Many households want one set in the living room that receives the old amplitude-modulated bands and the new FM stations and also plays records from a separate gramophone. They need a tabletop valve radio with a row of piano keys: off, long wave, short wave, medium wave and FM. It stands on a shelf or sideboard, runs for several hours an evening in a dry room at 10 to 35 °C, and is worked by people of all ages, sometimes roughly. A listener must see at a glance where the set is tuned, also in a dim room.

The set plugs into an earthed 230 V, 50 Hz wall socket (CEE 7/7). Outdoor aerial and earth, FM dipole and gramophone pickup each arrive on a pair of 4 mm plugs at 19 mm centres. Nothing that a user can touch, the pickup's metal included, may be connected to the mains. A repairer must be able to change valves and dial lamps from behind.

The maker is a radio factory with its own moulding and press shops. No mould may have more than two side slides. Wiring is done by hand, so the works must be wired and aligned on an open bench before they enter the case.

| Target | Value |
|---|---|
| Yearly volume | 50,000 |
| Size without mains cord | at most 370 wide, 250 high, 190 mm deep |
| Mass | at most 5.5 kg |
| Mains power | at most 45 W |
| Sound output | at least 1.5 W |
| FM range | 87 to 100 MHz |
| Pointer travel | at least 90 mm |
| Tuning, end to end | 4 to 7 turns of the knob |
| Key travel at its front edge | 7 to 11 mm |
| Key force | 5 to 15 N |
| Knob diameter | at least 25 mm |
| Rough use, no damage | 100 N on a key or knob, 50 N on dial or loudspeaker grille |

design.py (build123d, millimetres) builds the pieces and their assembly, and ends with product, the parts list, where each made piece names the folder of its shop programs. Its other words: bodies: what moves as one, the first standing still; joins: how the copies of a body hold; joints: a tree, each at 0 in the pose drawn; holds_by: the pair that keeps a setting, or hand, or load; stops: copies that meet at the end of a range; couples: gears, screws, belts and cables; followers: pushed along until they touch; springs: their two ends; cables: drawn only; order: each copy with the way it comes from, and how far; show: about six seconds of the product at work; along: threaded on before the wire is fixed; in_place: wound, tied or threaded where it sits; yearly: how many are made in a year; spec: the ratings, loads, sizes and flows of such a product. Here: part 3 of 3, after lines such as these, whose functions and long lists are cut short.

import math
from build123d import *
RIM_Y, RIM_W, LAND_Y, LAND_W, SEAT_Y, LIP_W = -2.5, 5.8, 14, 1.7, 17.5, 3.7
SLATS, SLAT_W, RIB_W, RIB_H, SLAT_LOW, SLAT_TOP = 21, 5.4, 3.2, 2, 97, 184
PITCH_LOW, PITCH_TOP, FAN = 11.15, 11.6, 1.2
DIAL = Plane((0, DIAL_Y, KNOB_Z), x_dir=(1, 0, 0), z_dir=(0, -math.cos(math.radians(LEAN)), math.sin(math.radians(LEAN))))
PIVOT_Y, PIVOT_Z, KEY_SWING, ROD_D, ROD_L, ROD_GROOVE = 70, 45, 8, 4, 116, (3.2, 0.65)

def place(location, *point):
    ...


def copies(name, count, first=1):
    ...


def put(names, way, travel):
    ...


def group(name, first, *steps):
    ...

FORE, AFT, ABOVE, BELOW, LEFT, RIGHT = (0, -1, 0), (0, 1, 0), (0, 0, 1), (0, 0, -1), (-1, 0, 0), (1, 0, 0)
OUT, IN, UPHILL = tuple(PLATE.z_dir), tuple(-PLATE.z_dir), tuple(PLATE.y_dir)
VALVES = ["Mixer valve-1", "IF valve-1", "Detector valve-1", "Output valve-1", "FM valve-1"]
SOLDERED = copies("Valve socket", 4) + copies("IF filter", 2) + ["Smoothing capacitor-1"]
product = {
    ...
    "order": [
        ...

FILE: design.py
        group("drive", "Backplate-1", put(copies("Deck nut", 4, 3), ABOVE, 5), put(["Volume and tone control-1", "Tone shaft-1", "Volume shaft-1"], IN, 45), put("Spindle bush-1", OUT, 20),
              put("Bush washer-1", OUT, 40), put("Bush nut-1", OUT, 40), put("Bush washer-2", IN, 20), put("Bush nut-2", IN, 20), put("Grommet-1", OUT, 10),
              put("Tuning spindle-1", OUT, 25), put(copies("Spindle clip", 2), UPHILL, 10),
              put(["Tuning capacitor-1", "Capacitor rotor-1", "FM tuner-1"], IN, 20), put("FM valve-1", UPHILL, 20),
              put(copies("Capacitor screw", 3), OUT, 10), put("Drum-1", OUT, 15),
              put(copies("Pulley", 2), OUT, 10), put(copies("Pulley screw", 2), OUT, 25), put(copies("Pulley nut", 2), IN, 10),
              put("Carriage-1", OUT, 10), put("Pointer-1", OUT, 10), put("Carriage washer-1", IN, 10), put("Carriage screw-1", IN, 10),
              put("@lamp 1", IN, 25), put("@lamp 2", IN, 25), put("Ferrite aerial-1", IN, 20), put(copies("Aerial screw", 2), OUT, 15), put(copies("Aerial nut", 2), IN, 8),
              {"put": ["Dial cord-1"], "in_place": "wound"}, put("Cord spring-1", OUT, 10)),
        group("board", "Circuit board-1", put(SOLDERED, ABOVE, 20), *[put([f"Band switch-{k}", f"Band switch slider-{k}"], ABOVE, 20) for k in range(1, 5)], put(VALVES[:4], ABOVE, 20)),

        group("chassis", "Chassis-1", put(copies("Chassis nut", 4), ABOVE, 10), put(copies("Standoff", 6), BELOW, 12), put(copies("Panel nut", 2), FORE, 10),
              put("Earth screw-1", BELOW, 15), put("Lock washer-1", ABOVE, 10), put("Earth tag-1", ABOVE, 10), put("Earth nut-1", ABOVE, 10),
              put("Mains transformer-1", ABOVE, 60), put(copies("Transformer screw", 4), BELOW, 15), put(copies("Transformer nut", 4), ABOVE, 10),
              put("Fuse holder-1", AFT, 35), put("Fuse holder nut-1", FORE, 35), put("Fuse-1", AFT, 30), put("Fuse cap-1", AFT, 12),
              put("@board", ABOVE, 70), put(copies("Board washer", 6), ABOVE, 5), put(copies("Board screw", 6), ABOVE, 15),
              put("Socket panel-1", AFT, 20), put(copies("Panel screw", 2), AFT, 10),
              put("@key switch", ABOVE, 50), put("@drive", ABOVE, 120), put(copies("Deck screw", 6), BELOW, 15),
              put("Cord grip-1", AFT, 15), put("Mains plug-1", ABOVE, 20)),

        put("@chassis", AFT, 170), put(copies("Chassis screw", 4), BELOW, 15),  # then the three leads are soldered to the output transformer
        *[group(f"large knob {k}", f"Large knob-{k}", put(f"Large ring-{k}", OUT, 10)) for k in (1, 2)],
        *[group(f"small knob {k}", f"Small knob-{k}", put([f"Small ring-{k}", f"Knob cap-{k}"], OUT, 10)) for k in (1, 2)],
        *[put(f"@{size} knob {k}", OUT, 30) for size in ("large", "small") for k in (1, 2)],
        put("Back-1", AFT, 20), put(copies("Back washer", 6), AFT, 10), put(copies("Back screw", 6), AFT, 20),
    ],
    "spec": {
        "size": [330, None, 220], "grams": 5010, "volts": 230, "watts": 40, "hot": {name: 200 if name == "Output valve-1" else 110 for name in VALVES},
        "work": [{"drive": "medium wave", "by": "finger", "out": "medium wave contacts", "travel": 3, "newtons": 4},
                 {"drive": "tuning", "by": "finger", "out": "pointer", "travel": 100, "newtons": 1}],
        "loads": [{"joint": "short wave", "newtons": 100}, {"joint": "volume", "newton_metres": 0.6}, {"on": "Small knob-1", "newtons": 100, "way": IN},
                  {"on": "Dial-1", "newtons": 50, "way": IN, "at": place(DIAL.location, 0, -7, 0)}, {"on": "Grille-1", "newtons": 50, "way": AFT, "at": [PITCH_TOP, SEAT_Y - RIB_H, 168]}],
    },
    "show": [
        {"move": {"medium wave": KEY_SWING}, "seconds": 0.6},
        {"light": True, "seconds": 0.4},
        {"move": {"volume": 150}, "seconds": 0.8},
        {"move": {"tuning": 900}, "seconds": 2.4},
        {"move": {"FM": KEY_SWING, "medium wave": 0}, "seconds": 0.6},
        {"move": {"tuning": 400, "tone": 140}, "seconds": 1.4},
    ],
}
